Subject: Automatic clamping spray painting machine for our catalogue

Hello,

We sell finishing equipment by catalogue to small shops that paint toys, shells and fittings through masks. Today they hold the masks by hand. We'd like to offer a free-standing automatic clamping spray painting machine: the operator lays a part in, and the machine closes the masks round it, paints it and lets go. We expect to sell 150 a year. It should cost us no more than €6,500 to build.

Parts are up to 80 mm wide between the masks and 50 mm high. Part and masks together weigh up to 1 kg. Each mask must press with at least 15 N. We want 600 parts an hour, painted on top and all round.

The paint contains solvent. Air must enter the loading opening at 0.5 m/s or more, and overspray must stay in the machine. It should run an eight-hour shift without a stop to change anything. The opening has to stay free for loading, yet nothing may move while a hand is in it.

Our customers have 220 V single phase, with 600 W to spare, air at 5 bar (6 at most), a 100 mm duct to the outside, and drain hoses with G3/4 threads. There is no plumbed water.

With everything that sticks out, it may take 1,100 x 1,300 mm of floor and stand 1,800 mm high. Empty, it should weigh no more than 110 kg, so that two people can roll it. The operator needs somewhere in front to set down a 150 N tray of parts, which mustn't be in the way when the machine is moved. People lean on whatever reaches out toward them, so allow 100 N there.

Regards,
Purchasing

## Design

Six hundred parts an hour is 6 s for each, loading included. The part has to be clamped, shown to the gun from all sides and released in little more than half of that. The solvent matters as much: I want motors and mains outside the painted space.

**Getting the gun over the part and out of the way**

The part can turn under a fixed gun, but the gun must then leave for loading. A linear carriage has to travel more than 190 mm to clear the open arms at any angle, on rails that stand in paint mist. A swinging arm needs only one sealed spindle. I put its axis in the ceiling, 255 mm behind the fixture's, and let the gun swing through 180 degrees at a radius of 240 mm. Slots set the radius from 232 to 255 mm; only the last passes exactly over the middle. The nozzle is 93 mm above the nest, adjustable from 87 to 113, so a 50 mm part has 43 mm of spray distance as set.

Fixture and gun then both need a vertical, hollow, sealed spindle, and the cost aim says to design it once. One unit stands in the deck and the same unit hangs from the ceiling: two 6205 bearings 52 mm apart in a turned 6061 housing, with a lip seal in the collar. The motors stay below the deck and above the ceiling. The gun's hoses run in a 13 mm sleeve through a 14.5 mm bore. A 20 mm bearing would leave about 1.4 mm of metal between the M16 thread of the air union and the locknut's thread, so 25 mm it is.

Both axes use a geared, braked NEMA 23 stepper, limited to 1.4 N m running, with a 5M belt.
- Fixture: I take head and payload as 4.5 kg at 100 mm, or 0.045 kg m². Reaching 720 deg/s (12.6 rad/s) in 0.2 s needs 2.8 N m. The 3 to 1 belt gives 4.
- Gun: about 1.3 kg at 240 mm is 0.075 kg m². Reaching 180 deg/s in 0.1 s needs 2.4 N m. The 4 to 1 belt gives 5.3.

**Closing two masks together on a turning head**

Electric clamps would need slip rings in solvent vapour. Air needs only a two-passage rotary union under the spindle. Two cylinders would each close at their own pace and push the part aside, so I use one, with a crossed link that makes the arms turn opposite ways through 70 degrees each.

A 32 mm bore at 5 bar gives 402 N. At 17 mm from the shaft that is 6.8 N m. With the arms closed, the link works at 19.1 mm from the front shaft and 14.1 mm from the rear one, so equal mask forces leave 2.9 N m for each arm. At the fork tips, 123 mm out, that is 24 N. A 25 mm bore would give 14 N and miss the target. The piston makes 24 mm of its 25 mm stroke; then a stop screw behind the rear arm takes up the play. Backed off, it lets the masks press on the part. Speed controllers hold the piston to 60 mm/s, so closing takes 0.4 s.

Uprights and table are milled 6061, arm plates and link laser-cut 304 with reamed holes, and shafts, pins and cranks 420. If somebody leans on an open arm with 100 N, 110 mm from its pivot, the shaft sees 11 N m and the yoke 650 N. That is why the shafts are 420, still to be hardened. A pin in each upright catches the arm's tail if the linkage gives.

**Air, water and overspray**

The opening is 640 mm wide and 234 mm high. The fan's 300 m³/h through it makes 0.56 m/s, only a tenth above the target. A dry filter would eat that margin as it loads, and would need changing. So the back of the booth is a water curtain: two stainless sheets, the upper lapping 20 mm over the lower, fed by a pipe with 18 jets. A pump lifts the water from an open sump that holds about 18 litres up to its overflow. It is filled by hand, since there is no supply, and drains through G3/4 unions in the rear wall. The fan sucks from under the curtain past three baffles and blows into the 100 mm duct. Its motor stands outside the air stream. Fan and hatch come off together for cleaning.

**A cabinet without dies**

At 150 a year, a welded frame means a jig, straightening and paint on large pieces. I build it from stock 40 mm aluminium profile, sawn and tapped, with clamp connectors. Panels are cut by laser, and folded where they need an edge. Nothing needs a mould or press tool. Sheet in the booth and most of the outside is 304; roof, floor pan, lower left and lower rear panels are 5052, to save mass. The body is 720 x 600 x 1,600 mm on levelling casters.

The tray of parts goes on a folding shelf. With 150 N on its front edge, 314 mm from the hinge, the moment is 47 N m; the struts act at 105 mm, so each takes about 225 N. With a 100 N lean on the same edge, 250 N act 382 mm ahead of the front casters, or 96 N m; the cabinet's 98 kg, taken at mid-depth, resist with 236.

A light curtain across the opening would sit in overspray. Instead, clamp and axes move only while two green buttons are both held, through a type IIIC relay. With the upper one near the panel's middle they would be 430 mm apart, which a forearm spans from elbow to hand. So it sits at the panel's left, 460 mm across, 343 mm up and 98 mm back from the lower one. That leaves about 560 mm between the caps, where ISO 13851 asks for 550. The mushroom stop and the contacts of all three doors cut motor power, set the brakes and vent the clamp; the fan runs on.

The mains switchgear sits on the upper rear plate under a hood. Only the splash-proof pump takes 220 V into the wet base. Power and signals run down separate ducts. Paint and air go through the gun's spindle and hang in a loop that passes about 10 mm above a 50 mm part.

**Assembly and service**

The rails slide down the posts level by level. Both bearing units are built at the bench. The fixture's goes in first, followed by deck, collar and clamp head. Sump, curtain and fan panel come next, then the gun's unit with its arm, electrics, doors and shelf. The base door gives access to the speed controllers; glazed doors on both sides open the booth.

**Check against the brief**

- Part 80 mm wide: met. The closed forks stand 105 mm apart, which leaves 12 mm a side for masks. Thicker masks mean a narrower part.
- Part 50 mm high: to be tested, since the gun's hose loop hangs only about 10 mm above it.
- 1 kg with masks: met by the fixture's torque, 2.8 of 4 N m.
- 15 N at each mask: not shown. The 24 N are before friction and the outward pull on arms and masks as the head turns, which have to be worked out.
- 600 an hour: to be tested. Closing takes 0.4 s, a swing out and back 2.2 s, and opening perhaps 0.8 s, which leaves 2.6 s for loading.
- Painted on top and all round: to be tested for each job, since the nozzle points down and the sides depend on tilting the gun.
- 0.5 m/s: 0.56 by calculation, to be tested with the duct connected and the base's purge running.
- Overspray: to be tested, above all the curtain's outer 65 mm at each side, which lie beyond the last jets.
- Eight-hour shift: missed for any part that takes more than 0.2 ml of paint. The pot holds 1 litre for 4,800 parts, so it has to be refilled. It must grow to 4.8 litres for each millilitre a part takes, and may then have to stand on the floor. Whether the water lasts is to be worked out and tested, since the fan's air carries some off and the gun shuts when the float drops, about 6 litres below the overflow; the sump may have to grow.
- Opening free for loading: to be tested. The gun parks aside, but a 50 mm part passes only 34 mm under the rail above. If hands need more, the rail must rise and the fan grow.
- No movement with a hand inside: to be tested for the operator, since the axes must stop before a hand that lets go of a button gets there. Missed for a second person, whom the buttons don't protect, and for an operator who presses the lower one with hip or belly, or with the elbow of the arm that reaches in. A light curtain must stop clamp and axes from the clean air ahead of the opening and the open arm, with guards against reaching round it and the green buttons moved out in front of it, no closer together than now; its place has to be worked out from the stopping time, and may take more floor.
- 220 V: met. 600 W: not shown. The two supplies, fan and pump add up to 555 W before losses, or about 600 with supplies of 90% efficiency, and a fan for the purge, or a larger one for the booth, would come on top. The motors' true draw has to be worked out, and cut if it leaves no room.
- Air, duct and drain connections: met, with a G1/4 inlet, a 99.3 mm spigot and two G3/4 unions.
- Floor and height: met as drawn, 969 x 1,159 mm with tray, handles, shelf and fan, and 1,600 mm high. The light curtain and a larger pot or fan must keep within 1,100 x 1,300 mm.
- 110 kg: to be weighed. My budget was 87 kg; the pieces now come to about 98 kg, so the budget is overrun but the limit holds as drawn. That leaves 12 kg for the light curtain and its guards, a larger pot, sump or fan, and the purge.
- 150 N tray: met for tipping; the bought brackets are to be tested. The shelf folds down for moving.
- 100 N lean: the link holds, with 580 N on it against about 1,750 in buckling. Twist and bending at the shafts' flats, and bending of the arm plates, are to be worked out; the whole head, the loaded shelf, the paint tray, the button box and the light curtain with its guards are to be tested.
- €6,500: not costed, and to be priced before release. The shared bearing unit, stock profile and absence of tooling serve it.

One matter stays open: the float switch and door contacts carry 24 V inside the booth, the pump and the fixture's motor stand in the closed base, and the paint hose runs through the top compartment near the gun's motor, so the vapour zones still need a formal assessment. The switch and contacts must go on intrinsically safe barriers, and the base needs a purge of clean air, proven before anything else in it gets current, and cutting that current if it fails; whatever leaks up into the booth comes off the 0.56 m/s. The top compartment needs the same, or the hose another way.

I haven't yet put any of these changes into the model that follows. Its release waits for all of them.

design.py (build123d, millimetres) builds the pieces and their assembly, and ends with product, the parts list, where each made piece names the folder of its shop programs. Its other words: bodies: what moves as one, the first standing still; joins: how the copies of a body hold; joints: a tree, each at 0 in the pose drawn; stops: copies that meet at the end of a range; loops: pins that close a linkage; couples: gears, screws, belts and cables; cables: drawn only; order: each copy with the way it comes from, and how far; show: about six seconds of the product at work; along: threaded on before the wire is fixed; carries: the load of its use; yearly: how many are made in a year; spec: the ratings, loads, sizes and flows of such a product; drives: what moves each axis; tools: tool points with their payload. Part 1 of 6:

FILE: design.py
"""Automatic clamping spray painting machine: a turning fixture with two mask arms under a swinging gun, in a booth with a water curtain."""

from math import acos, atan2, cos, degrees, hypot, pi, radians, sin, sqrt, tan

from build123d import *


# Frame of 40 x 40 profile, slot 8
WIDTH, DEPTH, HEIGHT = 720, 600, 1600
PROFILE, PROFILE_WALL, PROFILE_EDGE, POST_RADIUS, CORE_D = 40, 1.3, 1.5, 36, 12
SLOT_MOUTH, SLOT_LIP, SLOT_ROOM = 8.2, 2, 20
END_THREAD, END_THREAD_DEPTH = 8, 22
CONNECTOR_RIB, CONNECTOR_T = 0.6, 4
CAP_T = 3
HALF = PROFILE / 2
SPAN_X, SPAN_Y = WIDTH - 2 * PROFILE, DEPTH - 2 * PROFILE
POST_X, POST_Y = WIDTH / 2 - HALF, DEPTH / 2 - HALF
BASE_Z, SHELF_RAIL_Z, DECK_Z, CROSSBAR_Z, CEILING_Z = 102, 573, 677, 952, 1187  # centre lines of the rails
TOP_Z = HEIGHT - CAP_T - HALF
CROSS_RAIL_Y = -130  # under the deck's rear edge
ROOF_RAIL_OFFSET = 70  # each side of the sweep axis
JAMB_W, JAMB_D, JAMB_ROOM = 30, 38, 17
CASTER_H, CASTER_INSET, CASTER_STEM = 76, 14, 12
FOOT_T, FOOT_IN, FOOT_OUT, FOOT_SCREW = BASE_Z - HALF - CASTER_H, 66, 32, 50  # caster plates

# Sheet metal
LINER, THIN, SHEET, STOUT, BRACKET_T = 0.6, 0.8, 1, 1.2, 2
PANEL_GAP, PANEL_SCREW, PANEL_SEAT = 1, 15, -1  # gap all round, screws from the frame, back of a panel from the frame's face
CORNER_GAP = 0.3
FLOOR_T, FLOOR_LIP = STOUT, 15
CEILING_LAP, CEILING_SCREW_X = 8, 270
DECK_T, APRON_RADIUS, APRON_GAP, DECK_DRIP, DECK_SCREWS = 1, 12, 5, 12, (-250, 250)
SUMP_DEPTH, SUMP_SCREWS, SUMP_RADIUS = 160, (-250, 250), 3
DRAIN_AT, OVERFLOW_AT, STRAINER_AT, FLOAT_X, FLOAT_Z = (220, 120), (120, 120), (-200, 120), -160, 590
OVERFLOW_Z, WALL_UNION_Z, OUTLET_LENGTH, VALVE_DROP = 615, 200, 22, 10
TANK_THREAD, TANK_PITCH, TANK_HOLE = 26.4, 1.814, 27  # G3/4
CURTAIN_Y, CURTAIN_SEAM_Z, CURTAIN_KNEE_Z = 228, 928, 728
CURTAIN_LAP, CURTAIN_REAR, CURTAIN_TOP_RETURN, CURTAIN_SCREW = 20, 298, 40, 30
DRIP_RUN, DRIP_FALL = 40, 90
BAFFLE_LENGTH, BAFFLE_FOOT, BAFFLE_REACH, BAFFLE_Z = SPAN_X - 2 * THIN, 20, 42, (790, 845, 900)
FLASHING_Z = (660, 722, 729, 752)  # its lower edge, the foot and the head of its slope, its upper edge
HATCH_SIZE, HATCH_Z, HATCH_LAP, HATCH_GAP, HATCH_SCREW_U, CLINCH_HOLE = (470, 410), 950, 30, 2, 75, 6.4
SEALANT_BEAD, TAPE_W, TAPE_T = 3, 6, 1.5  # round the wet chamber
HEADER_D, HEADER_WALL, HEADER_LENGTH, HEADER_Z, HEADER_OFF = 25, 2, 560, 1100, 19
HEADER_JET, HEADER_PITCH, HEADER_JETS, HEADER_CLIP_X = 2.5, 30, 18, 210
HOOD_W, HOOD_H, HOOD_RADIUS, HOOD_Z, HOOD_D = 590, 340, 25, 1378, 115
HOOD_FOOT, HOOD_SCREW = (22, 280), 120
HOOD_SCREWS = [(u * (SPAN_X / 2 - PANEL_SCREW), HOOD_Z + z * HOOD_SCREW) for z in (-1, 1) for u in (-1, 1)]
TRAY_OUT, TRAY_H, TRAY_LENGTH, TRAY_Z = 210, 80, 516, 1466
TRAY_SCREWS = [(u * (SPAN_Y / 2 - PANEL_SCREW), z) for z in (1478, 1520) for u in (-1, 1)]
SHELF_W, SHELF_D, SHELF_H, SHELF_Z, SHELF_GAP = 632, 322, 25, 603, 6
SHELF_RIB = (464, 22)  # rear flange between the brackets
BOX_W, BOX_D, BOX_H, BOX_X, BOX_LID_T = 126, 99, 52, 229, 3
BOX_BUTTON_Z, BOX_START_X, BOX_TOGGLE_X, BOX_CLAMP_X, BOX_GLAND_Y = 958, 250, 214, 184, -364
BOX_FOOT_X, BOX_FOOT_Y, BOX_FOOT_T = 175, -365, 5
KEYS_Y, KEYS, KEY_PITCH = -330, 6, 20

# Control panel: across from the middle, and height
CONTROL_T, SCREEN_Z, SCREEN_CUTOUT = 1.5, 1419, (192, 138)
RED_AT, GREEN_AT, STOP_AT = (-26, 1269), (-210, 1301), (188, 1301)  # green is out of one forearm's span from the box's start button
SMALL_BUTTONS = [(-128, 1280), (-77, 1273), (26, 1269), (77, 1273), (128, 1280)]
BIG_BUTTON, SMALL_BUTTON, BUTTON_PLAY = 22, 19, 0.3  # IEC 60947-5-1 holes
PEDAL_HOLE_AT = (291, 325)

# Doors
DOOR_W, DOOR_H, DOOR_BAR, DOOR_T, DOOR_FACE = 486, 466, 33, 22, 5
GLASS_T, GROOVE_W, GROOVE_DEPTH, GLASS_LAP = 4, 8, 9, 7
DOOR_Z = (DECK_Z + CEILING_Z) / 2
DOOR_HINGE_Y, DOOR_HINGE_OFF, HINGE_ACROSS, HINGE_ALONG, HINGE_T = SPAN_Y / 2 - JAMB_W - 1, 174, 16, 18, 8
HANDLE_PITCH, HANDLE_INSET, CATCH_Y = 90, 12, -205
BASE_DOOR_W, BASE_DOOR_H, BASE_DOOR_LIP = 512, 529, 10
BASE_DOOR_Z = (BASE_Z + DECK_Z) / 2
BASE_HINGE_Y, BASE_HINGE_OFF, BASE_HINGE_T = SPAN_Y / 2 - 2, 187, 5
LATCH_Y, LATCH_Z, LATCH_SPINDLE, LATCH_CUTOUT, LATCH_SCREW, LATCH_GRIP = -210, 385, 38, (24, 100), 57, 19.5
DOOR_SWITCH_Y, DOOR_SWITCH_SCREW, DOOR_MAGNET_Z = -200, 24, 643

# Folding brackets
BRACKET_X, FOLD_Y, FOLD_Z, FOLD_ANGLE = 252, -314, 589, 85
STRUT_OUT, STRUT_BACK, STRUT_DOWN, WALL_RAIL_LENGTH = 122, 5, 212, 379  # from the shelf's pivot
STRUT_LENGTH = hypot(STRUT_OUT + STRUT_BACK, STRUT_DOWN)
LEVER_OUT, LEVER_DOWN, LEVER_ANGLE = 4, 231, 34
WALL_SCREW_Z, SHELF_STUDS = (SHELF_RAIL_Z, 250), (60, 280)

# Rotary units, alike for fixture and sweep; z runs from the drive plate's face toward the output
FIXTURE_Y, SWEEP_Y = -240, 15
BEARING_BORE, BEARING_OD, BEARING_W, BEARING_PITCH = 25, 52, 15, 52  # 6205
HOUSING_D, HOUSING_LOW, HOUSING_HIGH, HOUSING_LIP, HOUSING_LIP_D = 70, -40, 43, 3, 46
HOUSING_FLANGE_D, HOUSING_FLANGE_T, HOUSING_PCD = 98, 8, 84
BEARING_LOW = HOUSING_LOW + HOUSING_LIP
SHOULDER_Z = BEARING_LOW + BEARING_PITCH + BEARING_W
SPACER_LENGTH = BEARING_PITCH - BEARING_W
INNER_SPACER, OUTER_SPACER = (25.2, 30), (46, 51.8)
COLLAR_D, COLLAR_T, COLLAR_PCD, COLLAR_BORE, COLLAR_SPIGOT = 130, 4, 61, 38, BEARING_OD - 0.06
SEAL_D, SEAL_OD, SEAL_W, SEAL_FLOOR = 35, 47, 7, HOUSING_HIGH + COLLAR_T - 1.5  # DIN 3760
HUB_Z, HUB_T, HUB_PCD, HUB_THREAD = HOUSING_HIGH + COLLAR_T + 1, 6, 27, 11
PILOT_D, PILOT_H, DOWEL_D, DOWEL_IN, DOWEL_HOLE = 20, 5.5, 3, 5.5, 3.1
SPINDLE_END, SPINDLE_BORE, SHOULDER_D, SOCKET_D, SOCKET_DEPTH = -71, 14.5, 31, 16, 11
SPINDLE_SEAT, SPINDLE_WAIST, SPINDLE_NOSE, SPINDLE_PILOT = BEARING_BORE + 0.01, BEARING_BORE - 0.2, BEARING_BORE - 0.03, PILOT_D - 0.03
FINE_PITCH, LOCK_THREAD_LENGTH, UNION_THREAD, UNION_THREAD_DEPTH = 1.5, 12, 16, 14
FLAT_AT, FLAT_W = 11.5, 10
BELT_PITCH, BELT_W, BELT_BACK, BELT_Z, PULLEY_W = 5, 15, 1.7, -51.5, 19  # HTD 5M
MOTOR_TEETH, FIXTURE_TEETH, SWEEP_TEETH = 20, 60, 80
FIXTURE_CENTRES, SWEEP_CENTRES, FIXTURE_MOTOR_ANGLE = 120.8, 115, 25  # belts of 450 and 500
PLATE_T, PILOT_PLAY = 8, 0.3
FIXTURE_PLATE, SWEEP_PLATE = (-85, 165, -52, 128), (-70, 155, -88, 88)
FIXTURE_HANGERS = [(x, CROSS_RAIL_Y - FIXTURE_Y) for x in (-60, 148)]
FIXTURE_PROPS = [(x, -POST_Y - FIXTURE_Y) for x in (-66, 66)]
SWEEP_HANGERS = [(x, y) for x in (-50, 135) for y in (-ROOF_RAIL_OFFSET, ROOF_RAIL_OFFSET)]
PILLAR_D, PILLAR_LENGTH = 14, DECK_Z - SHELF_RAIL_Z - PROFILE - PLATE_T
PILLARS = [(x, y) for x in (-18, 18) for y in (-42, 42)]
MOTOR_PLATE, MOTOR_PLATE_T, TENSION_TRAVEL = (66, 106), 6, 12
MOTOR_PILOT, MOTOR_SHAFT = 38.1, 8  # NEMA 23
MOTOR_SCREWS = [(x * 47.14 / 2, y * 47.14 / 2) for x in (-1, 1) for y in (-1, 1)]  # NEMA 23
MOTOR_FACE = -PLATE_T - PILLAR_LENGTH - MOTOR_PLATE_T
GEARBOX_LENGTH, MOTOR_LENGTH, BRAKE_LENGTH, ENCODER_LENGTH = 50, 76, 38, 22
MOTOR_SOCKET, BRAKE_SOCKET, ENCODER_SOCKET = -116, -145, -176
FLAG_R, SENSOR_R, SENSOR_Z, SENSOR_FOOT, SENSOR_BRACKET_W = 40.5, 74, -37, 22, 26
SENSOR_SCREWS = [(SENSOR_R - 13, y) for y in (-6, 6)]
UNION_W, TAB_W, TAB_LEG, TAB_SCREW_X = 36, 20, 34, 40
UNION_PORT_OUT, UNION_PORT_THREAD, CONTROLLER_LENGTH, CONTROLLER_NEEDLES = 30, 6, 36, (12, 23)
UNION_PORTS, PIPE_D, PIPE_TOP, PIPE_RING_Z = (-28, -44), 8, 17.5, 14.5  # the centre pipe's heights are from the top of the table

# Clamp head; z runs from the top of the table, x toward the drive housing
TABLE_D, TAIL_MARGIN = 160, 1
COVER_X, COVER_Y, COVER_H, COVER_SCREW_Z = (24, 84), (-116, 14), 133, (10, 66, 120)
SKID_SIZE, SKID_T, SKID_AT, SKID_SCREW = (48, 42), 5, (54, -91), 10
PIVOT_Y, PIVOT_Z, PIVOT_D, PIVOT_FLAT, JOURNAL_D = 80, 60, 8, 3, 6
BUSH_WALL, BUSH_LENGTH, BUSH_FLANGE = 2, 8, 2
UPRIGHT_W, UPRIGHT_T, UPRIGHT_H, UPRIGHT_Y, UPRIGHT_SCREW, EAR_R = 28, 18, 127, 60, 7, 11
STROKE, CRANK_DROP, CRANK_T, EYE_R, LINK_PIN, LINK_T = 25, 17, 8, 5.5, 5, 3
CLAMP_TRAVEL, STOP_HEIGHT, STOP_D, STOP_LENGTH = STROKE - 1, 36, 6, 35  # a stop screw ends the stroke before the piston's cap does
CRANK_R, FLAT_ANGLE = hypot(CRANK_DROP, CLAMP_TRAVEL / 2), degrees(atan2(CLAMP_TRAVEL / 2, -CRANK_DROP))
LINK_LENGTH = 2 * hypot(PIVOT_Y, CRANK_DROP)
CYLINDER_H, CYLINDER_SCREWS, ROD_OUT = 49.5, [(x, y) for x in (-17, 17) for y in (-17, 17)], 7  # SDA 32 x 25
CYLINDER_X, CYLINDER_Z = 58, 41
BULKHEAD_T, BULKHEAD_H, BULKHEAD_STEP, BULKHEAD_SCREW_X, AIR_HOLE_D, AIR_HOLE_Z = 12, 130, (33.5, 74), (44, 66), 15, 100
STEADY_X, STEADY_R, STEADY_W, STEADY_FOOT, STEADY_SCREW = 74, 9, 44, 10.5, 17
YOKE_T, YOKE_H, YOKE_SLOT, YOKE_NOSE, YOKE_THREAD = 10, 18, 10, 7, 9
YOKE_REACH = COVER_Y[1] - BULKHEAD_T - CYLINDER_H - ROD_OUT + PIVOT_Y - CLAMP_TRAVEL / 2
SIDE_PLAY, PIN_PLAY, FLAT_PLAY, CLIP_T, PIN_HEAD_T, PIN_TAIL = 0.2, 0.04, 0.02, 0.7, 1.5, 1.5
ROOT_W, ROOT_R, ROOT_SCREWS = UPRIGHT_W + 2 * (BUSH_FLANGE + SIDE_PLAY), 9, [(20, 3), (36, 6)]
ARM_T, ARM_REACH, ARM_TIP, FORK_W, NOTCH_W, NOTCH_DEPTH = 5, 110, 56, 34, 12, 17
ARM_BACK, ARM_THROAT, ARM_BELLY, ARM_HEEL = (45, 18), 29, (62, -1), 13
ARM_TAIL, REST_PIN_D, REST_PIN_LENGTH, REST_GAP = 22, 8, 40, 0.3
ARM_HUB_T, ARM_HUB_TAIL, PINCH_AT, JAW_ROOT = 14, [(42, 0), (41, 12)], 10, -9
JAW_TIP, JAW_HEEL, JAW_PLAIN, JAW_TAPPED = 17, -16, -10, 13  # along and across the hub's slot
DISTRIBUTOR_D, DISTRIBUTOR_H, DISTRIBUTOR_FLAT, DISTRIBUTOR_PORTS = 38, 30, 16, (6, 22)
SPIGOT_D, SPIGOT_LENGTH, RING_GROOVE, RING_GROOVE_W, RING_Z = SOCKET_D - 0.05, 10, 13.6, 2, -6.5  # O-ring 13 x 1.5
OUTER_WAY, INNER_WAY = (10.5, 11), (PIPE_D + 0.1, 26)  # diameter and top of the distributor's two bores, the inner one H7
ARM_OUT = ROOT_W / 2 + ARM_T
LINK_X = ARM_OUT + CRANK_T + SIDE_PLAY
NEST_L, NEST_W, NEST_H = 160, 20, 10
NEST_POCKET, NEST_CUT, NEST_NOTCH_W, NEST_NOTCHES = (50, 14), 4, 9, (-71, -49, 49, 71)

# Gun carrier
GUN_R, NOZZLE_Z, SWEEP_RANGE = 240, 941, 180
SWEEP_ARM_T, SWEEP_ARM_W, SWEEP_HUB_D, SWEEP_WINDOW = 12, 50, 66, (52, 205, 26)
BLOCK_FROM, BLOCK_TO, BLOCK_SCREWS = 228, 266, [(250, -15), (250, 15)]
ANGLE_X, ANGLE_T, ANGLE_TOP, ANGLE_LOW = 212, 10, 1131, 1005
GUN_SCREW_Z, GUN_RISE, GUN_REACH = 1025, (-6, 20), (-8, 15)  # the gun is set up and down, and in and out, in slots
RIB_LEG, RIB_W, RIB_T, RIB_SCREW = 20, 16, 3, 12
SLEEVE_D, SLEEVE_CLIP_AT, CABLE_CLAMP_SCREW = 13, (12, 116), 15  # the clip's place is on the gun's outer face
SMALL_ANGLE_X, SMALL_ANGLE_T, SMALL_ANGLE_H, SMALL_ANGLE_SCREWS, REGULATOR_Z = 182, 8, 55, (-15, 15), 1030
SWEEP_FACE_Z = CEILING_Z + HALF + LINER
SWEEP_ARM_Z = SWEEP_FACE_Z - HUB_Z - SWEEP_ARM_T
BUFFER_X = 245

# Services, across and height as seen from outside each wall
DIN_Z, DIN_SCREWS, LOWER_ROW_Z, WIRING_Z = 1470, (-236, 236), 1295, 1390
SUPPLY_U, DRIVER_U, BOARD_U, VALVES_U, VALVES_Z = -120, (25, 75), 170, 0, 1520
SUPPLY_SCREW, DRIVER_SCREW, VALVES_SCREW = 113, 56, 58
STATIONS = DUMP_VALVE, CLAMP_VALVE, TRIGGER_VALVE, ATOMISER_VALVE, POT_VALVE = -40, -20, 0, 20, 40
BOARD_SIZE, BOARD_T, BOARD_STANDOFF = (90, 60), 1.6, 8
BOARD_SCREWS = [(x, y) for x in (-40, 40) for y in (-25, 25)]
BACKPLATE_PORTS, EARTH_AT, VALVE_CHANNELS = (-200, 50, 200), (-20, 1380), (-17, -6, 5, 16, 27)
ISOLATOR_U, KNOB_D, FRAME_EARTH_X, LOCK_WASHER_T = -208, 32, 110, 0.6
DUCT_U, DUCT_W, DUCT_H, DUCT_Z, REAR_PORT_Z = 256, 30, 25, (500, 1211), 440
PORT_D, SMALL_PORT_D = 32, 14
SUMP_EARTH_AT, AIR_EARTH_AT = (230, 635), (150, 1400)
ENTRY_U, ENTRY_Z, ENTRY_W, ENTRY_OUT, ENTRY_LEG, ENTRY_LAP = -140, HOOD_Z - HOOD_H / 2 + THIN, 170, 88, 24, 10  # the gland plate in the hood's floor
ENTRY_SCREWS = [(ENTRY_U + side * 70, 1222) for side in (-1, 1)]
ENTRY_ROW, ENTRY_GLAND, ENTRY_EARTH, ENTRY_INLET = 52, -55, -10, 40  # out from the backplate, and across from the plate's middle
INLET_CUTOUT, INLET_SCREW = (27.5, 20), 20  # IEC 60320 C14
HOSE_D, HOSE_U, HOSE_LOW_Z, HOSE_CURTAIN = 20, 170, 300, (-294, HEADER_Z)
FAN_Z, FAN_BORE, FAN_SCREWS = 1035, 150, [(u, z) for u in (-70, 70) for z in (-70, 70)]
SCROLL_AT, SCROLL_D, SCROLL_W, FAN_MOTOR_Z, AIRFLOW_U = (8, -4), 240, 104, 118, 170
EXHAUST_U, EXHAUST_D, EXHAUST_DROP = 70, 99.3, 190  # spigot for a duct of 100, EN 1506
FILTER_AT, FILTER_SCREW, REGULATORS_AT = (-190, 1380), 30, [(u, 1300) for u in (-90, -20, 50)]
LEFT_PORT_AT, REGULATOR_NECK, POT_AT = (-110, 1420), 30, (-465, 140)
TRAY_PORT_AT = (-400, 40)
PUMP_AT, PUMP_SCREWS = (-190, 20), [(x, -30) for x in (-38, 38)]

CLEARANCE = {3: 3.4, 4: 4.5, 5: 5.5, 6: 6.6, 8: 8.5, 12: 13}
PITCH = {3: 0.5, 4: 0.7, 5: 0.8, 6: 1, 8: 1.25, 12: 1.75}
TAP_DRILL = {3: 2.5, 4: 3.3, 5: 4.2, 6: 5, 8: 6.8, 12: 10.2}
SINK = 2.24  # ISO 10642 head, in diameters
LEAD_IN = 0.5

RIGHT, LEFT, BACK, FRONT, UP, DOWN = (1, 0, 0), (-1, 0, 0), (0, 1, 0), (0, -1, 0), (0, 0, 1), (0, 0, -1)
BOTH = (-1, 1)
CUT = Mode.SUBTRACT
STANDING = (Align.CENTER, Align.CENTER, Align.MIN)


# Features, added to the part that is being built

def facing(point, way, x=None):
    """A place whose z axis points the given way."""
    return Location(Plane(origin=point, z_dir=way, x_dir=x))


def block(x0, x1, y0, y1, z0, z1, mode=Mode.ADD):
    with Locations(((x0 + x1) / 2, (y0 + y1) / 2, (z0 + z1) / 2)):
        Box(abs(x1 - x0), abs(y1 - y0), abs(z1 - z0), mode=mode)


def bosses(points, way, d, length, mode=Mode.ADD):
    with Locations(*[facing(p, way) for p in points]):
        Cylinder(d / 2, length, align=STANDING, mode=mode)


def holes(points, way, d, depth):
    bosses(points, way, d, depth, CUT)


def blind_threads(points, way, d, depth):
    holes(points, way, d, depth)
    holes(points, way, TAP_DRILL[d], depth + 3 * PITCH[d])


def countersunk(points, way, d, depth):
    holes(points, way, CLEARANCE[d], depth)
    with Locations(*[facing(p, way) for p in points]):
        Cone(SINK * d / 2, d / 2, (SINK - 1) * d / 2, align=STANDING, mode=CUT)


def on_circle(pcd, z, start=45):
    return [(pcd / 2 * cos(radians(start + 90 * k)), pcd / 2 * sin(radians(start + 90 * k)), z) for k in range(4)]


def outline(points, plane=Plane.XY, radius=0):
    with BuildSketch(plane) as sketch:
        Polygon(*points, align=None)
        if radius:
            fillet(sketch.vertices(), radius)
    return sketch.sketch


def prism(points, plane, length, radius=0, mode=Mode.ADD):
    extrude(outline(points, plane, radius), length, dir=plane.z_dir, mode=mode)


def slab(x0, x1, y0, y1, z0, z1, radius, mode=Mode.ADD):
    """A block with round corners about z."""
    prism([(x0, y0), (x1, y0), (x1, y1), (x0, y1)], Plane.XY.offset(z0), z1 - z0, radius, mode)


def hexagon(flats, z0, z1, mode=Mode.ADD):
    prism([(flats / sqrt(3) * cos(k * pi / 3), flats / sqrt(3) * sin(k * pi / 3)) for k in range(6)], Plane.XY.offset(z0), z1 - z0, mode=mode)


def turned(profile):
    """A profile of (diameter, z), revolved about z."""
    revolve(outline([(d / 2, z) for d, z in profile], Plane.XZ), Axis.Z)


def bent_section(points, t, radius, plane):
    """The section of a bent sheet: the points are the sharp corners of one face, and the metal lies to their left."""
    face = [Vector(*p) for p in points]
    ways = [(b - a).normalized() for a, b in zip(face, face[1:])]
    lefts = [Vector(-w.Y, w.X) for w in (ways[0], *ways, ways[-1])]
    back = [p + (a + b) * t / (1 + a.dot(b)) for p, a, b in zip(face, lefts, lefts[1:])]
    with BuildSketch(plane) as sketch:
        Polygon(*face, *back[::-1], align=None)
        for k in range(1, len(face) - 1):
            inner, outer = (back[k], face[k]) if ways[k - 1].cross(ways[k]).Z > 0 else (face[k], back[k])
            fillet(sketch.vertices().sort_by_distance(inner)[0], radius)
            fillet(sketch.vertices().sort_by_distance(outer)[0], radius + t)
    return sketch.sketch


def folded(points, t, length, radius=None, plane=Plane.YZ):
    extrude(bent_section(points, t, radius or t, plane), length / 2, both=True)


def pan(width, height, t, right=0, back=0, left=0, front=0):
    """A sheet on z = 0 with flanges of these outside heights folded up."""
    sides = ((RIGHT, width, height, right), (BACK, height, width, back), (LEFT, width, height, left), (FRONT, height, width, front))
    x1, y1, x0, y0 = (across / 2 - (2 * t + CORNER_GAP if high else 0) for _, across, _, high in sides)
    block(-x0, x1, -y0, y1, 0, t)
    for way, across, _, high in sides:
        if high:
            middle, length = ((0, (y1 - y0) / 2, 0), y0 + y1) if way[0] else (((x1 - x0) / 2, 0, 0), x0 + x1)
            plane = Plane(origin=middle, x_dir=way, z_dir=Vector(way).cross(Vector(UP)))
            folded([(across / 2 - 2 * t - CORNER_GAP, 0), (across / 2, 0), (across / 2, high)], t, length, plane=plane)


# Frame

def slot_points(face, room=SLOT_ROOM, closed=False):
    """A T-slot in the face at +y, or the void behind a closed face."""
    floor = CORE_D / 2
    heel = floor - PROFILE_WALL * 0.75
    side = [(heel, floor), (room / 2, floor + room / 2 - heel), (room / 2, face - (PROFILE_WALL if closed else SLOT_LIP))]
    if not closed:
        side += [(SLOT_MOUTH / 2, face - SLOT_LIP), (SLOT_MOUTH / 2, face + 1)]
    return side + [(-x, y) for x, y in side[::-1]]


def rail_section(closed):
    void = HALF - 2 * PROFILE_WALL - SLOT_ROOM / 2
    with BuildSketch() as sketch:
        RectangleRounded(PROFILE, PROFILE, PROFILE_EDGE)
        for angle in (0, 90, 180, 270):
            Polygon(*slot_points(HALF, closed=closed and angle == 180), align=None, rotation=angle, mode=CUT)
        with GridLocations(*[PROFILE - 2 * PROFILE_WALL - void] * 2, 2, 2):
            RectangleRounded(void, void, 0.5, mode=CUT)
        Circle(TAP_DRILL[END_THREAD] / 2, mode=CUT)
    return sketch.sketch


def jamb_section():
    inside, lip = JAMB_W / 2 - PROFILE_WALL, JAMB_ROOM / 2 + PROFILE_WALL
    side = [(CORE_D / 2, CORE_D / 2 - 1.1), (lip, lip - 1.1), (lip, JAMB_D / 2 - PROFILE_WALL), (inside, JAMB_D / 2 - PROFILE_WALL)]
    with BuildSketch() as sketch:
        RectangleRounded(JAMB_W, JAMB_D, PROFILE_EDGE)
        for angle in (0, 180):
            Polygon(*slot_points(JAMB_D / 2, JAMB_ROOM), align=None, rotation=angle, mode=CUT)
            Polygon(*[(x, -y) for x, y in side], *side[::-1], align=None, rotation=angle, mode=CUT)
        Circle(TAP_DRILL[END_THREAD] / 2, mode=CUT)
    return sketch.sketch


def post_outline(inset=0.0):
    with BuildSketch() as sketch:
        Rectangle(PROFILE - 2 * inset, PROFILE - 2 * inset)
        fillet(sketch.vertices().sort_by_distance((HALF, -HALF))[0], POST_RADIUS - inset)
    return sketch.sketch


def post_section():
    """Quarter-round profile: round toward +x and -y, slots on the other two faces."""
    core, lip = CORE_D / 2, SLOT_ROOM / 2 + PROFILE_WALL
    void = HALF - PROFILE_WALL - lip
    with BuildSketch() as voids:
        add(post_outline(PROFILE_WALL))
        Polygon((-HALF, -lip), (1 - lip, -lip), (1 - core, -core), (core - 3, -core), (core, 3 - core), (core, core - 1), (lip, lip - 1), (lip, HALF),
            (-HALF, HALF), align=None, mode=CUT)
        Rectangle(2 * PROFILE, PROFILE_WALL, rotation=-45, mode=CUT)
    with BuildSketch() as sketch:
        add(post_outline())
        add(voids.sketch, mode=CUT)
        for angle in (0, 90):
            Polygon(*slot_points(HALF), align=None, rotation=angle, mode=CUT)
        with Locations((-lip - void / 2, lip + void / 2)):
            RectangleRounded(void, void, 0.5, mode=CUT)
        Circle(TAP_DRILL[END_THREAD] / 2, mode=CUT)
    return sketch.sketch


def make_post():
    with BuildPart() as part:
        extrude(post_section(), TOP_Z - BASE_Z + PROFILE)
    return part.part


def tapped_profile(section, length):
    with BuildPart() as part:
        extrude(section, length / 2, both=True)
        for end in BOTH:
            holes([(0, 0, end * length / 2)], (0, 0, -end), END_THREAD, END_THREAD_DEPTH)
    return part.part


def make_long_rail():
    return tapped_profile(rail_section(closed=True), SPAN_X)


def make_side_rail():
    return tapped_profile(rail_section(closed=True), SPAN_Y)


def make_cross_rail():
    return tapped_profile(rail_section(closed=False), SPAN_X)


def make_jamb():
    return tapped_profile(jamb_section(), CEILING_Z - DECK_Z - PROFILE)


def make_shelf_upright():
    return tapped_profile(jamb_section(), SHELF_RAIL_Z - BASE_Z - PROFILE)  # behind the front panel


def make_caster_plate():
    """Lies under two base rails; its origin is the post's inner corner."""
    with BuildPart() as part:
        prism([(-1, -1), (-1, FOOT_OUT), (-FOOT_IN, FOOT_OUT), (-FOOT_IN, -CASTER_INSET), (-CASTER_INSET, -FOOT_IN), (FOOT_OUT, -FOOT_IN), (FOOT_OUT, -1)],
            Plane.XY, FOOT_T, 3)
        holes([(-FOOT_SCREW, HALF, 0), (HALF, -FOOT_SCREW, 0)], UP, CLEARANCE[6], FOOT_T)
        holes([(-CASTER_INSET, -CASTER_INSET, 0)], UP, CLEARANCE[CASTER_STEM], FOOT_T)
    return part.part


# Panels: x runs across, y is the height above the floor

def corner_screws(span, low, high):
    return [(side * (span / 2 - PANEL_SCREW), z) for z in (low + HALF + PANEL_SCREW, high - HALF - PANEL_SCREW) for side in BOTH]


def panel(span, low, high, t, rounds=(), windows=()):
    """A flush panel between the rails at two levels, with round holes (diameter, places) and windows (size, place)."""
    with BuildPart() as part:
        with BuildSketch():
            RectangleRounded(span - 2 * PANEL_GAP, high - low - PROFILE - 2 * PANEL_GAP, 1)
            with Locations((0, -(low + high) / 2)):
                for d, places in ((CLEARANCE[5], corner_screws(span, low, high)), *rounds):
                    with Locations(*places):
                        Circle(d / 2, mode=CUT)
                for size, place in windows:
                    with Locations(place):
                        RectangleRounded(*size, 1, mode=CUT)
        extrude(amount=t)
    return part.part


def either_side(place, across=0, up=0):
    return [(place[0] + side * across, place[1] + side * up) for side in BOTH]


DEVICE_SCREWS = [*[(u, DIN_Z) for u in DIN_SCREWS], *either_side((SUPPLY_U, LOWER_ROW_Z), SUPPLY_SCREW),
    *[p for u in DRIVER_U for p in either_side((u, LOWER_ROW_Z), up=DRIVER_SCREW)], *ENTRY_SCREWS]
BOARD_POSTS = [(BOARD_U + x, LOWER_ROW_Z + y) for x, y in BOARD_SCREWS]
LOWER_PORTS = [*either_side((0, REAR_PORT_Z), DUCT_U), (HOSE_U, HOSE_LOW_Z)]
WALL_UNIONS = [(-x, WALL_UNION_Z) for x, _ in (DRAIN_AT, OVERFLOW_AT)]
WINDOW_W, WINDOW_H = (size - 2 * HATCH_LAP for size in HATCH_SIZE)
HATCH_WINDOWS = [((WINDOW_W, high - low), (0, (low + high) / 2))  # the bar between them closes the way behind the middle baffle
    for low, high in ((HATCH_Z - WINDOW_H / 2, BAFFLE_Z[1]), (BAFFLE_Z[1] + BAFFLE_FOOT, HATCH_Z + WINDOW_H / 2))]
HATCH_RIM_U, HATCH_RIM_Z = ((size - HATCH_LAP) / 2 for size in HATCH_SIZE)
HATCH_SCREWS = [(x * u, y * HATCH_RIM_Z) for y in BOTH for x in BOTH for u in (HATCH_SCREW_U, HATCH_RIM_U)] + either_side((0, 0), HATCH_RIM_U)


def make_control_panel():
    buttons = [(BIG_BUTTON + BUTTON_PLAY, [RED_AT, GREEN_AT, STOP_AT]), (SMALL_BUTTON + BUTTON_PLAY, SMALL_BUTTONS)]
    return panel(SPAN_X, CEILING_Z, TOP_Z, CONTROL_T, buttons, [(SCREEN_CUTOUT, (0, SCREEN_Z))])


def make_upper_right_panel():
    return panel(SPAN_Y, CEILING_Z, TOP_Z, LINER)


def make_air_panel():
    rounds = [(CLEARANCE[5], [AIR_EARTH_AT] + TRAY_SCREWS + either_side(FILTER_AT, FILTER_SCREW)), (REGULATOR_NECK + 0.5, REGULATORS_AT),
        (PORT_D, [LEFT_PORT_AT])]
    return panel(SPAN_Y, CEILING_Z, TOP_Z, STOUT, rounds)


def make_backplate():
    rounds = [(CLEARANCE[4], DEVICE_SCREWS), (4.2, BOARD_POSTS), (CLEARANCE[5], [EARTH_AT] + HOOD_SCREWS + either_side((VALVES_U, VALVES_Z), VALVES_SCREW)),
        (PORT_D, [(u, WIRING_Z) for u in BACKPLATE_PORTS])]
    return panel(SPAN_X, CEILING_Z, TOP_Z, STOUT, rounds)


def make_roof():
    return panel(SPAN_X, -POST_Y, POST_Y, SHEET)


def make_lower_front_panel():
    return panel(SPAN_X, BASE_Z, SHELF_RAIL_Z, SHEET, [(SMALL_PORT_D, [PEDAL_HOLE_AT]), (CLEARANCE[5], either_side((0, WALL_SCREW_Z[1]), BRACKET_X))])


def make_lower_left_panel():
    return panel(SPAN_Y, BASE_Z, DECK_Z, SHEET)


def make_lower_rear_panel():
    return panel(SPAN_X, BASE_Z, DECK_Z, SHEET, [(PORT_D, LOWER_PORTS), (TANK_HOLE, WALL_UNIONS)])


def make_fan_panel():
    """Its windows open the wet chamber for cleaning, and give the way to the curtain's screws."""
    rounds = [(CLINCH_HOLE, [(u, HATCH_Z + z) for u, z in HATCH_SCREWS]), (PORT_D, [(-HOSE_CURTAIN[0], HEADER_Z)])]
    return panel(SPAN_X, DECK_Z, CEILING_Z, SHEET, rounds, HATCH_WINDOWS)


def make_hatch():
    """Carries the fan and the airflow switch, and comes off between the two ducts."""
    fan = FAN_Z - HATCH_Z
    with BuildPart() as part:
        with BuildSketch():
            RectangleRounded(*HATCH_SIZE, 8)
        extrude(amount=STOUT)
        holes([(0, fan, 0)], UP, FAN_BORE, STOUT)
        holes([(u, z, 0) for u, z in HATCH_SCREWS] + [(u, fan + z, 0) for u, z in FAN_SCREWS], UP, CLEARANCE[5], STOUT)
        holes([(AIRFLOW_U, fan, 0)], UP, 16 + BUTTON_PLAY, STOUT)
    return part.part


def make_hatch_gasket():
    with BuildPart() as part:  # closed-cell foam, squeezed by a third
        with BuildSketch():
            RectangleRounded(*HATCH_SIZE, 8)
            for size, (u, z) in HATCH_WINDOWS:
                with Locations((u, z - HATCH_Z)):
                    RectangleRounded(*size, 1, mode=CUT)
        extrude(amount=GASKET_T)
        holes([(u, z, 0) for u, z in HATCH_SCREWS], UP, CLEARANCE[5], GASKET_T)
    return part.part


def make_panel_sealant():
    """Fills the joint at the fan panel's sides and top, down to the flashing, and holds that rim to the frame."""
    side, top, foot = SPAN_X / 2, CEILING_Z - HALF - DOOR_Z, FLASHING_Z[-1] - DOOR_Z
    with BuildPart() as part:
        block(-side, side, foot, top, -PANEL_GAP, SHEET)
        slab(PANEL_GAP - side, side - PANEL_GAP, -top, top - PANEL_GAP, 0, SHEET, 1, CUT)
        block(SEALANT_BEAD - side, side - SEALANT_BEAD, foot, top, -PANEL_GAP, 0, CUT)
        block(THIN - side, side - THIN, top - SEALANT_BEAD, top, -SEALANT_BEAD, 0)
        for u in (PANEL_SCREW - side, 0, side - PANEL_SCREW):  # it stops at each panel block
            block(u - 10, u + 10, foot, top, -SEALANT_BEAD, 0, CUT)
    return part.part


# Booth and water curtain

INNER_W = SPAN_X - 2 * PANEL_GAP
CASTERS = [(x * (SPAN_X / 2 - CASTER_INSET), y * (SPAN_Y / 2 - CASTER_INSET)) for x in BOTH for y in BOTH]
CEILING_SCREWS = [(x * CEILING_SCREW_X, SWEEP_Y + y * ROOF_RAIL_OFFSET) for x in BOTH for y in BOTH]
CEILING_PORTS = [(side * (SPAN_X / 2 - 22), CATCH_Y + 45) for side in BOTH]
SUMP_FRONT, SUMP_BACK, SUMP_Z = CROSS_RAIL_Y + HALF, SPAN_Y / 2, DECK_Z + HALF - PANEL_GAP - SUMP_DEPTH
UPPER_CURTAIN = (CURTAIN_SEAM_Z, CEILING_Z - HALF - PANEL_GAP)
LOWER_CURTAIN, LOWER_CURTAIN_Y = (CURTAIN_KNEE_Z + 4, CURTAIN_SEAM_Z - PANEL_GAP / 2), CURTAIN_Y + THIN


def make_floor_pan():
    with BuildPart() as part:
        pan(INNER_W, SPAN_Y - 2 * PANEL_GAP, FLOOR_T, *[FLOOR_LIP] * 4)
        holes([(x, y, 0) for x, y in CASTERS], UP, CLEARANCE[CASTER_STEM], FLOOR_T)
        holes([(PUMP_AT[0] + x, PUMP_AT[1] + y, 0) for x, y in PUMP_SCREWS], UP, CLEARANCE[5], FLOOR_T)
    return part.part


def make_ceiling():
    with BuildPart() as part:
        with BuildSketch():
            Rectangle(SPAN_X + 2 * CEILING_LAP, SPAN_Y - 60)
            Rectangle(SPAN_X - 60, SPAN_Y + 2 * CEILING_LAP)
            Rectangle(INNER_W, SPAN_Y - 2 * PANEL_GAP)
        extrude(amount=LINER)
        holes([(0, SWEEP_Y, 0)], UP, HOUSING_FLANGE_D + 1, LINER)
        holes([(x, SWEEP_Y + y, 0) for x, y in SWEEP_HANGERS], UP, CLEARANCE[6], LINER)
        holes([(x, y, 0) for x, y in CEILING_SCREWS], UP, CLEARANCE[5], LINER)
        holes([(x, y, 0) for x, y in CEILING_PORTS], UP, SMALL_PORT_D, LINER)
    return part.part


def make_deck():
    """Apron, deck and a drip edge over the sump; z = 0 is the top of the cross rail."""
    front, rear, apron = -DEPTH / 2 - PANEL_SEAT, SUMP_FRONT + 8, DECK_Z - SHELF_RAIL_Z
    with BuildPart() as part:
        folded([(front, APRON_GAP - apron), (front, 0), (FIXTURE_Y, 0)], DECK_T, INNER_W, APRON_RADIUS)
        folded([(FIXTURE_Y, 0), (rear, 0), (rear, -DECK_DRIP)], DECK_T, INNER_W)
        holes([(0, FIXTURE_Y, 0)], UP, HOUSING_D + 2, DECK_T)
        holes([(x, CROSS_RAIL_Y, 0) for x in DECK_SCREWS], UP, CLEARANCE[5], DECK_T)
        holes([(side * (SPAN_X / 2 - PANEL_SCREW), front, PANEL_SCREW - apron) for side in BOTH], FRONT, CLEARANCE[5], DECK_T)
        for side in BOTH:  # the drip edge hangs between the sump's ends
            block(side * (INNER_W / 2 - 4), side * INNER_W, SUMP_FRONT, 0, -DECK_DRIP, DECK_DRIP, CUT)
    return part.part


def make_sump():
    with BuildPart() as part:
        folded([(SUMP_FRONT, SUMP_DEPTH), (SUMP_FRONT, 0), (SUMP_BACK, 0), (SUMP_BACK, SUMP_DEPTH)], THIN, INNER_W, SUMP_RADIUS)
        holes([(x, SUMP_FRONT, DECK_Z - SUMP_Z) for x in SUMP_SCREWS], BACK, CLEARANCE[5], SUMP_BACK - SUMP_FRONT)
        holes([(*p, 0) for p in (DRAIN_AT, OVERFLOW_AT, STRAINER_AT)], UP, TANK_HOLE, THIN)
        holes([(FLOAT_X, SUMP_FRONT, FLOAT_Z - SUMP_Z)], BACK, 16.5, THIN)
        holes([(SUMP_EARTH_AT[0], SUMP_FRONT, SUMP_EARTH_AT[1] - SUMP_Z)], BACK, CLEARANCE[5], THIN)  # above the water
    return part.part


def trough_end(width, depth, t, radius):
    with BuildPart() as part:
        with BuildSketch() as sketch:
            Rectangle(width - 2 * t, depth - t, align=(Align.CENTER, Align.MIN))
            fillet(sketch.vertices().group_by(Axis.Y)[0], radius)
        extrude(amount=t)
    return part.part


def make_sump_end():
    return trough_end(SUMP_BACK - SUMP_FRONT, SUMP_DEPTH, THIN, SUMP_RADIUS)


def make_flashing():
    """Floor of the wet chamber: it leads what drips from the baffles and the hatch over the rear rail into the sump."""
    wall, rear = SUMP_BACK - THIN, DEPTH / 2 + PANEL_SEAT
    with BuildPart() as part:  # its ends and its upper edge are bedded in silicone
        folded(list(zip((wall, wall, rear, rear), FLASHING_Z)), LINER, SPAN_X - 2 * SIDE_PLAY)
        for side in BOTH:
            block(side * (INNER_W / 2 - 3), side * SPAN_X, 0, DEPTH, FLASHING_Z[0], DECK_Z + HALF + 2, CUT)
        holes([(x, wall, DECK_Z) for x in SUMP_SCREWS], FRONT, CLEARANCE[5], LINER)
    return part.part


def curtain_screws(low, high):
    return [low + CURTAIN_SCREW, high - CURTAIN_SCREW]


def curtain_holes(low, high, face):
    holes([(-SPAN_X / 2, z - (low + high) / 2, POST_Y - face) for z in curtain_screws(low, high)], RIGHT, CLEARANCE[5], SPAN_X)


def make_upper_curtain():
    low, high = UPPER_CURTAIN
    with BuildPart() as part:
        pan(SPAN_X, high - low, THIN, right=CURTAIN_REAR - CURTAIN_Y, back=CURTAIN_TOP_RETURN, left=CURTAIN_REAR - CURTAIN_Y)
        curtain_holes(low, high, CURTAIN_Y)
        holes([(side * HEADER_CLIP_X, HEADER_Z - (low + high) / 2, 0) for side in BOTH], UP, CLEARANCE[4], THIN)
        holes([(-HOSE_CURTAIN[0], HOSE_CURTAIN[1] - (low + high) / 2, 0)], UP, 20, THIN)
    return part.part


def make_lower_curtain():
    """Its upper edge lies behind the upper sheet, so that the water runs over the seam and no air is drawn through."""
    low, high = LOWER_CURTAIN
    middle, flat = (low + high) / 2, SPAN_X / 2 - 2 * THIN - CORNER_GAP
    knee = CURTAIN_KNEE_Z - middle
    with BuildPart() as part:
        pan(SPAN_X, high - low, THIN, right=CURTAIN_REAR - LOWER_CURTAIN_Y, left=CURTAIN_REAR - LOWER_CURTAIN_Y)
        block(-flat, flat, 0, CURTAIN_SEAM_Z + CURTAIN_LAP - middle, 0, THIN)
        folded([(knee - DRIP_FALL, -DRIP_RUN), (knee, 0), (0, 0)], THIN, SPAN_X - 12)
        curtain_holes(low, high, LOWER_CURTAIN_Y)
    return part.part


def make_baffle():
    """Its slope reaches from one return of the curtain to the other; its foot stops short of their bends."""
    edge = (-BAFFLE_REACH / 2, BAFFLE_REACH)
    with BuildPart() as part:
        folded([edge, (0, 0), (BAFFLE_FOOT, 0)], LINER, BAFFLE_LENGTH - 4)
        folded([edge, (-2, 4)], LINER, BAFFLE_LENGTH)
    return part.part


def make_header_pipe():
    with BuildPart() as part:
        Cylinder(HEADER_D / 2, HEADER_LENGTH)
        Cylinder(HEADER_D / 2 - HEADER_WALL, HEADER_LENGTH, mode=CUT)
        holes([(0, 0, (k - (HEADER_JETS - 1) / 2) * HEADER_PITCH) for k in range(HEADER_JETS)], RIGHT, HEADER_JET, HEADER_D)
    return part.part


# Hood, tray, shelf and button box

def make_hood():
    top, deep = HOOD_H / 2, HOOD_D + LINER
    with BuildPart() as part:
        folded([(top, PANEL_GAP / 2), (top, deep), (-top, deep), (-top, PANEL_GAP / 2)], LINER, HOOD_W, HOOD_RADIUS)
        holes([(ISOLATOR_U, DIN_Z - HOOD_Z, deep)], DOWN, KNOB_D + 3, LINER)
        notches = [(side * DUCT_U, DUCT_W + 1, DUCT_H + 0.5) for side in BOTH] + [(ENTRY_U, ENTRY_W - 2 * ENTRY_LAP, ENTRY_OUT - ENTRY_LAP)]
        for u, wide, out in notches:  # filled by the ducts and the gland plate
            block(u - wide / 2, u + wide / 2, -top - 1, -top + 2, 0, out, CUT)
        with BuildSketch(Plane.XY.offset(deep)):  # vents
            with GridLocations(20, 200, 18, 2):
                SlotOverall(50, 4, rotation=90)
        extrude(amount=-LINER, mode=CUT)
    return part.part


def make_hood_end():
    """Its foot is screwed through the backplate to a post."""
    heel = 2 * SHEET + CORNER_GAP
    with BuildPart() as part:
        with BuildSketch(Plane.YZ) as sketch:
            with Locations((0, heel)):
                Rectangle(HOOD_H - 2 * LINER, HOOD_D - heel, align=(Align.CENTER, Align.MIN))
            fillet(sketch.vertices().group_by(Axis.Y)[-1], HOOD_RADIUS)
        extrude(amount=-SHEET)
        folded([(-SHEET, heel), (-SHEET, 0), (HOOD_FOOT[0], 0)], SHEET, HOOD_FOOT[1], plane=Plane.XZ)
        holes([(u - HOOD_W / 2, z - HOOD_Z, 0) for u, z in HOOD_SCREWS if u > 0], UP, CLEARANCE[5], SHEET)
    return part.part


def make_gland_plate():
    """Stays on the backplate when the hood comes off; the mains and the button box's cable enter through it."""
    with BuildPart() as part:
        folded([(0, ENTRY_OUT), (0, 0), (ENTRY_LEG, 0)], STOUT, ENTRY_W)
        holes([(u - ENTRY_U, z - ENTRY_Z, 0) for u, z in ENTRY_SCREWS], UP, CLEARANCE[4], STOUT)
        holes([(ENTRY_GLAND, 0, ENTRY_ROW)], BACK, 16 + BUTTON_PLAY, STOUT)
        holes([(ENTRY_EARTH, 0, ENTRY_ROW)], BACK, CLEARANCE[5], STOUT)
        holes([(ENTRY_INLET + side * INLET_SCREW, 0, ENTRY_ROW) for side in BOTH], BACK, CLEARANCE[3], STOUT)
        with BuildSketch(Plane.XZ):
            with Locations((ENTRY_INLET, ENTRY_ROW)):
                RectangleRounded(*INLET_CUTOUT, 1)
        extrude(amount=-STOUT, mode=CUT)
    return part.part


TRAY_X = -WIDTH / 2 - PANEL_SEAT - STOUT - TRAY_OUT / 2


def make_paint_tray():
    with BuildPart() as part:
        folded([(-TRAY_OUT / 2, TRAY_H), (-TRAY_OUT / 2, 0), (TRAY_OUT / 2, 0), (TRAY_OUT / 2, TRAY_H - 12)], SHEET, TRAY_LENGTH, plane=Plane.XZ)
        holes([(TRAY_OUT / 2, u, z - TRAY_Z) for u, z in TRAY_SCREWS], LEFT, CLEARANCE[5], SHEET)
        holes([(TRAY_PORT_AT[0] - TRAY_X, TRAY_PORT_AT[1], 0)], UP, PORT_D, SHEET)
    return part.part


def make_tray_end():
    return trough_end(TRAY_OUT, TRAY_H, SHEET, SHEET)


SHELF_Y = -DEPTH / 2 - SHELF_GAP - SHELF_D / 2
STUDS = [(side * BRACKET_X, FOLD_Y - out) for side in BOTH for out in SHELF_STUDS]


def make_shelf():
    with BuildPart() as part:
        pan(SHELF_W, SHELF_D, SHEET, right=SHELF_H, left=SHELF_H, front=SHELF_H)  # the welds that close its corners are left off
        rib = SHELF_D / 2 + 2 * SHEET + CORNER_GAP
        folded([(SHELF_D / 2, 0), (rib, 0), (rib, SHELF_RIB[1])], SHEET, SHELF_RIB[0])
        holes([(x, y - SHELF_Y, 0) for x, y in STUDS], UP, 4, SHEET)
    return part.part


BOX_Y, BOX_TOP = -DEPTH / 2 - BOX_D / 2, CROSSBAR_Z - HALF + BOX_H
BOX_SCREWS = (BOX_CLAMP_X, BOX_START_X)  # in line with the button holes, for the driver
BOX_TONGUE = SPAN_X / 2 - PROFILE - PANEL_GAP


def make_button_box():
    """Lies on its top; the lid closes it from below."""
    with BuildPart() as part:
        pan(BOX_W, BOX_D, SHEET, *[BOX_H] * 4)  # the welds that close its corners are left off
        for x, d in ((BOX_START_X, BIG_BUTTON), (BOX_TOGGLE_X, 12), (BOX_CLAMP_X, SMALL_BUTTON)):
            holes([(BOX_X - x, -BOX_D / 2, BOX_TOP - BOX_BUTTON_Z)], BACK, d + BUTTON_PLAY, SHEET)
        holes([(-BOX_W / 2, BOX_GLAND_Y - BOX_Y, BOX_TOP - BOX_BUTTON_Z)], RIGHT, 16 + BUTTON_PLAY, SHEET)
        holes([(BOX_X - x, BOX_D / 2, BOX_TOP - CROSSBAR_Z) for x in BOX_SCREWS], FRONT, CLEARANCE[5], SHEET)
        holes([(0, KEYS_Y - BOX_Y, 0)], UP, SMALL_PORT_D, SHEET)  # for the key strip's lead
    return part.part

def make_box_lid():
    with BuildPart() as part:
        side, back, tongue = BOX_W / 2, BOX_D / 2, BOX_TONGUE - BOX_X
        prism([(-side, -back), (side, -back), (side, back), (tongue, back), (tongue, back + PROFILE), (-side, back + PROFILE)], Plane.XY, BOX_LID_T, 2)
        holes([(x - BOX_X, BOX_D / 2 + HALF, 0) for x in BOX_SCREWS], UP, CLEARANCE[5], BOX_LID_T)
    return part.part


def make_box_foot():
    with BuildPart() as part:
        slab(BOX_FOOT_X - BOX_X, BOX_TONGUE - BOX_X, BOX_FOOT_Y - BOX_Y, BOX_D / 2 + PROFILE, 0, BOX_FOOT_T, 2)
        holes([(x - BOX_X, BOX_D / 2 + HALF, 0) for x in BOX_SCREWS], UP, CLEARANCE[5], BOX_FOOT_T)
    return part.part


# Doors

KEY_W, KEY_H = DOOR_BAR - GROOVE_DEPTH - 2 * PROFILE_WALL, DOOR_T - DOOR_FACE - PROFILE_WALL
HINGE_SCREWS = [a * DOOR_HINGE_OFF + b * HINGE_ALONG for a in BOTH for b in BOTH]
BASE_HINGE_SCREWS = [a * BASE_HINGE_OFF + b * HINGE_ALONG for a in BOTH for b in BOTH]


def door_section(plane=Plane.XY):
    """x runs from the door's edge toward the glass, y from its outer face inward (negative)."""
    cheek = (DOOR_T - GROOVE_W) / 2
    with BuildSketch(plane) as sketch:
        RectangleRounded(DOOR_BAR, DOOR_T, 0.8, align=(Align.MIN, Align.MAX))
        with Locations((PROFILE_WALL, -DOOR_FACE)):
            Rectangle(KEY_W, KEY_H, align=(Align.MIN, Align.MAX), mode=CUT)
        with Locations((DOOR_BAR, -DOOR_T / 2)):
            Rectangle(2 * GROOVE_DEPTH, GROOVE_W, mode=CUT)
        with Locations(*[(DOOR_BAR - (GROOVE_DEPTH + PROFILE_WALL) / 2, y) for y in (-cheek / 2, cheek / 2 - DOOR_T)]):
            RectangleRounded(GROOVE_DEPTH - PROFILE_WALL, cheek - 2 * PROFILE_WALL, 0.5, mode=CUT)
    return sketch.sketch


def door_bar(length, threads=()):
    with BuildPart() as part:
        extrude(door_section(Plane.YZ), length / 2, both=True)
        for end in BOTH:
            split(bisect_by=Plane(origin=(end * length / 2, 0, 0), z_dir=(-end, -1, 0)))
        if threads:
            holes([(x, y, 0) for x, y in threads], DOWN, 5, DOOR_FACE)
    return part.part


def make_door_rail():
    return door_bar(DOOR_W)


def make_hinge_stile():
    return door_bar(DOOR_H, [(x, HINGE_ACROSS - 1) for x in HINGE_SCREWS])


def make_handle_stile():
    return door_bar(DOOR_H, either_side((0, HANDLE_INSET), HANDLE_PITCH / 2))


def make_base_door():
    """Lies on its outer face, the hinge side toward -x."""
    latch = (-LATCH_Y, LATCH_Z - BASE_DOOR_Z)
    with BuildPart() as part:
        pan(BASE_DOOR_W, BASE_DOOR_H, SHEET, *[BASE_DOOR_LIP] * 4)
        holes([(HINGE_ACROSS + 4 - BASE_HINGE_Y, y, 0) for y in BASE_HINGE_SCREWS], UP, CLEARANCE[5], SHEET)
        holes([(x, y, 0) for x, y in either_side(latch, up=LATCH_SCREW)], UP, CLEARANCE[4], SHEET)
        with BuildSketch():
            with Locations(latch):
                RectangleRounded(*LATCH_CUTOUT, 1)
        extrude(amount=SHEET, mode=CUT)
    return part.part


# Rotary units

def make_bearing_housing():
    with BuildPart() as part:
        bosses([(0, 0, HOUSING_LOW)], UP, HOUSING_D, HOUSING_HIGH - HOUSING_LOW)
        bosses([(0, 0, 0)], UP, HOUSING_FLANGE_D, HOUSING_FLANGE_T)
        holes([(0, 0, HOUSING_HIGH)], DOWN, BEARING_OD, HOUSING_HIGH - BEARING_LOW)  # H7
        levels = part.edges().filter_by(GeomType.CIRCLE).group_by(Axis.Z)
        chamfer(levels[0] + levels[-1], LEAD_IN)
        holes([(0, 0, HOUSING_LOW)], UP, HOUSING_LIP_D, HOUSING_LIP)
        holes(on_circle(HOUSING_PCD, 0), UP, CLEARANCE[5], HOUSING_FLANGE_T)
        blind_threads(on_circle(COLLAR_PCD, HOUSING_HIGH, 0), DOWN, 4, 10)
    return part.part


def make_collar():
    """Holds the outer rings and the lip seal, and covers the hole in the deck."""
    top = HOUSING_HIGH + COLLAR_T
    with BuildPart() as part:
        bosses([(0, 0, HOUSING_HIGH)], UP, COLLAR_D, COLLAR_T)
        bosses([(0, 0, SHOULDER_Z)], UP, COLLAR_SPIGOT, HOUSING_HIGH - SHOULDER_Z)
        holes([(0, 0, SHOULDER_Z)], UP, SEAL_OD, SEAL_FLOOR - SHOULDER_Z)
        levels = part.edges().filter_by(GeomType.CIRCLE).group_by(Axis.Z)
        chamfer(levels[0] + levels[-1], LEAD_IN)
        holes([(0, 0, top)], DOWN, COLLAR_BORE, COLLAR_T)
        countersunk(on_circle(COLLAR_PCD, top, 0), DOWN, 4, COLLAR_T)
    return part.part
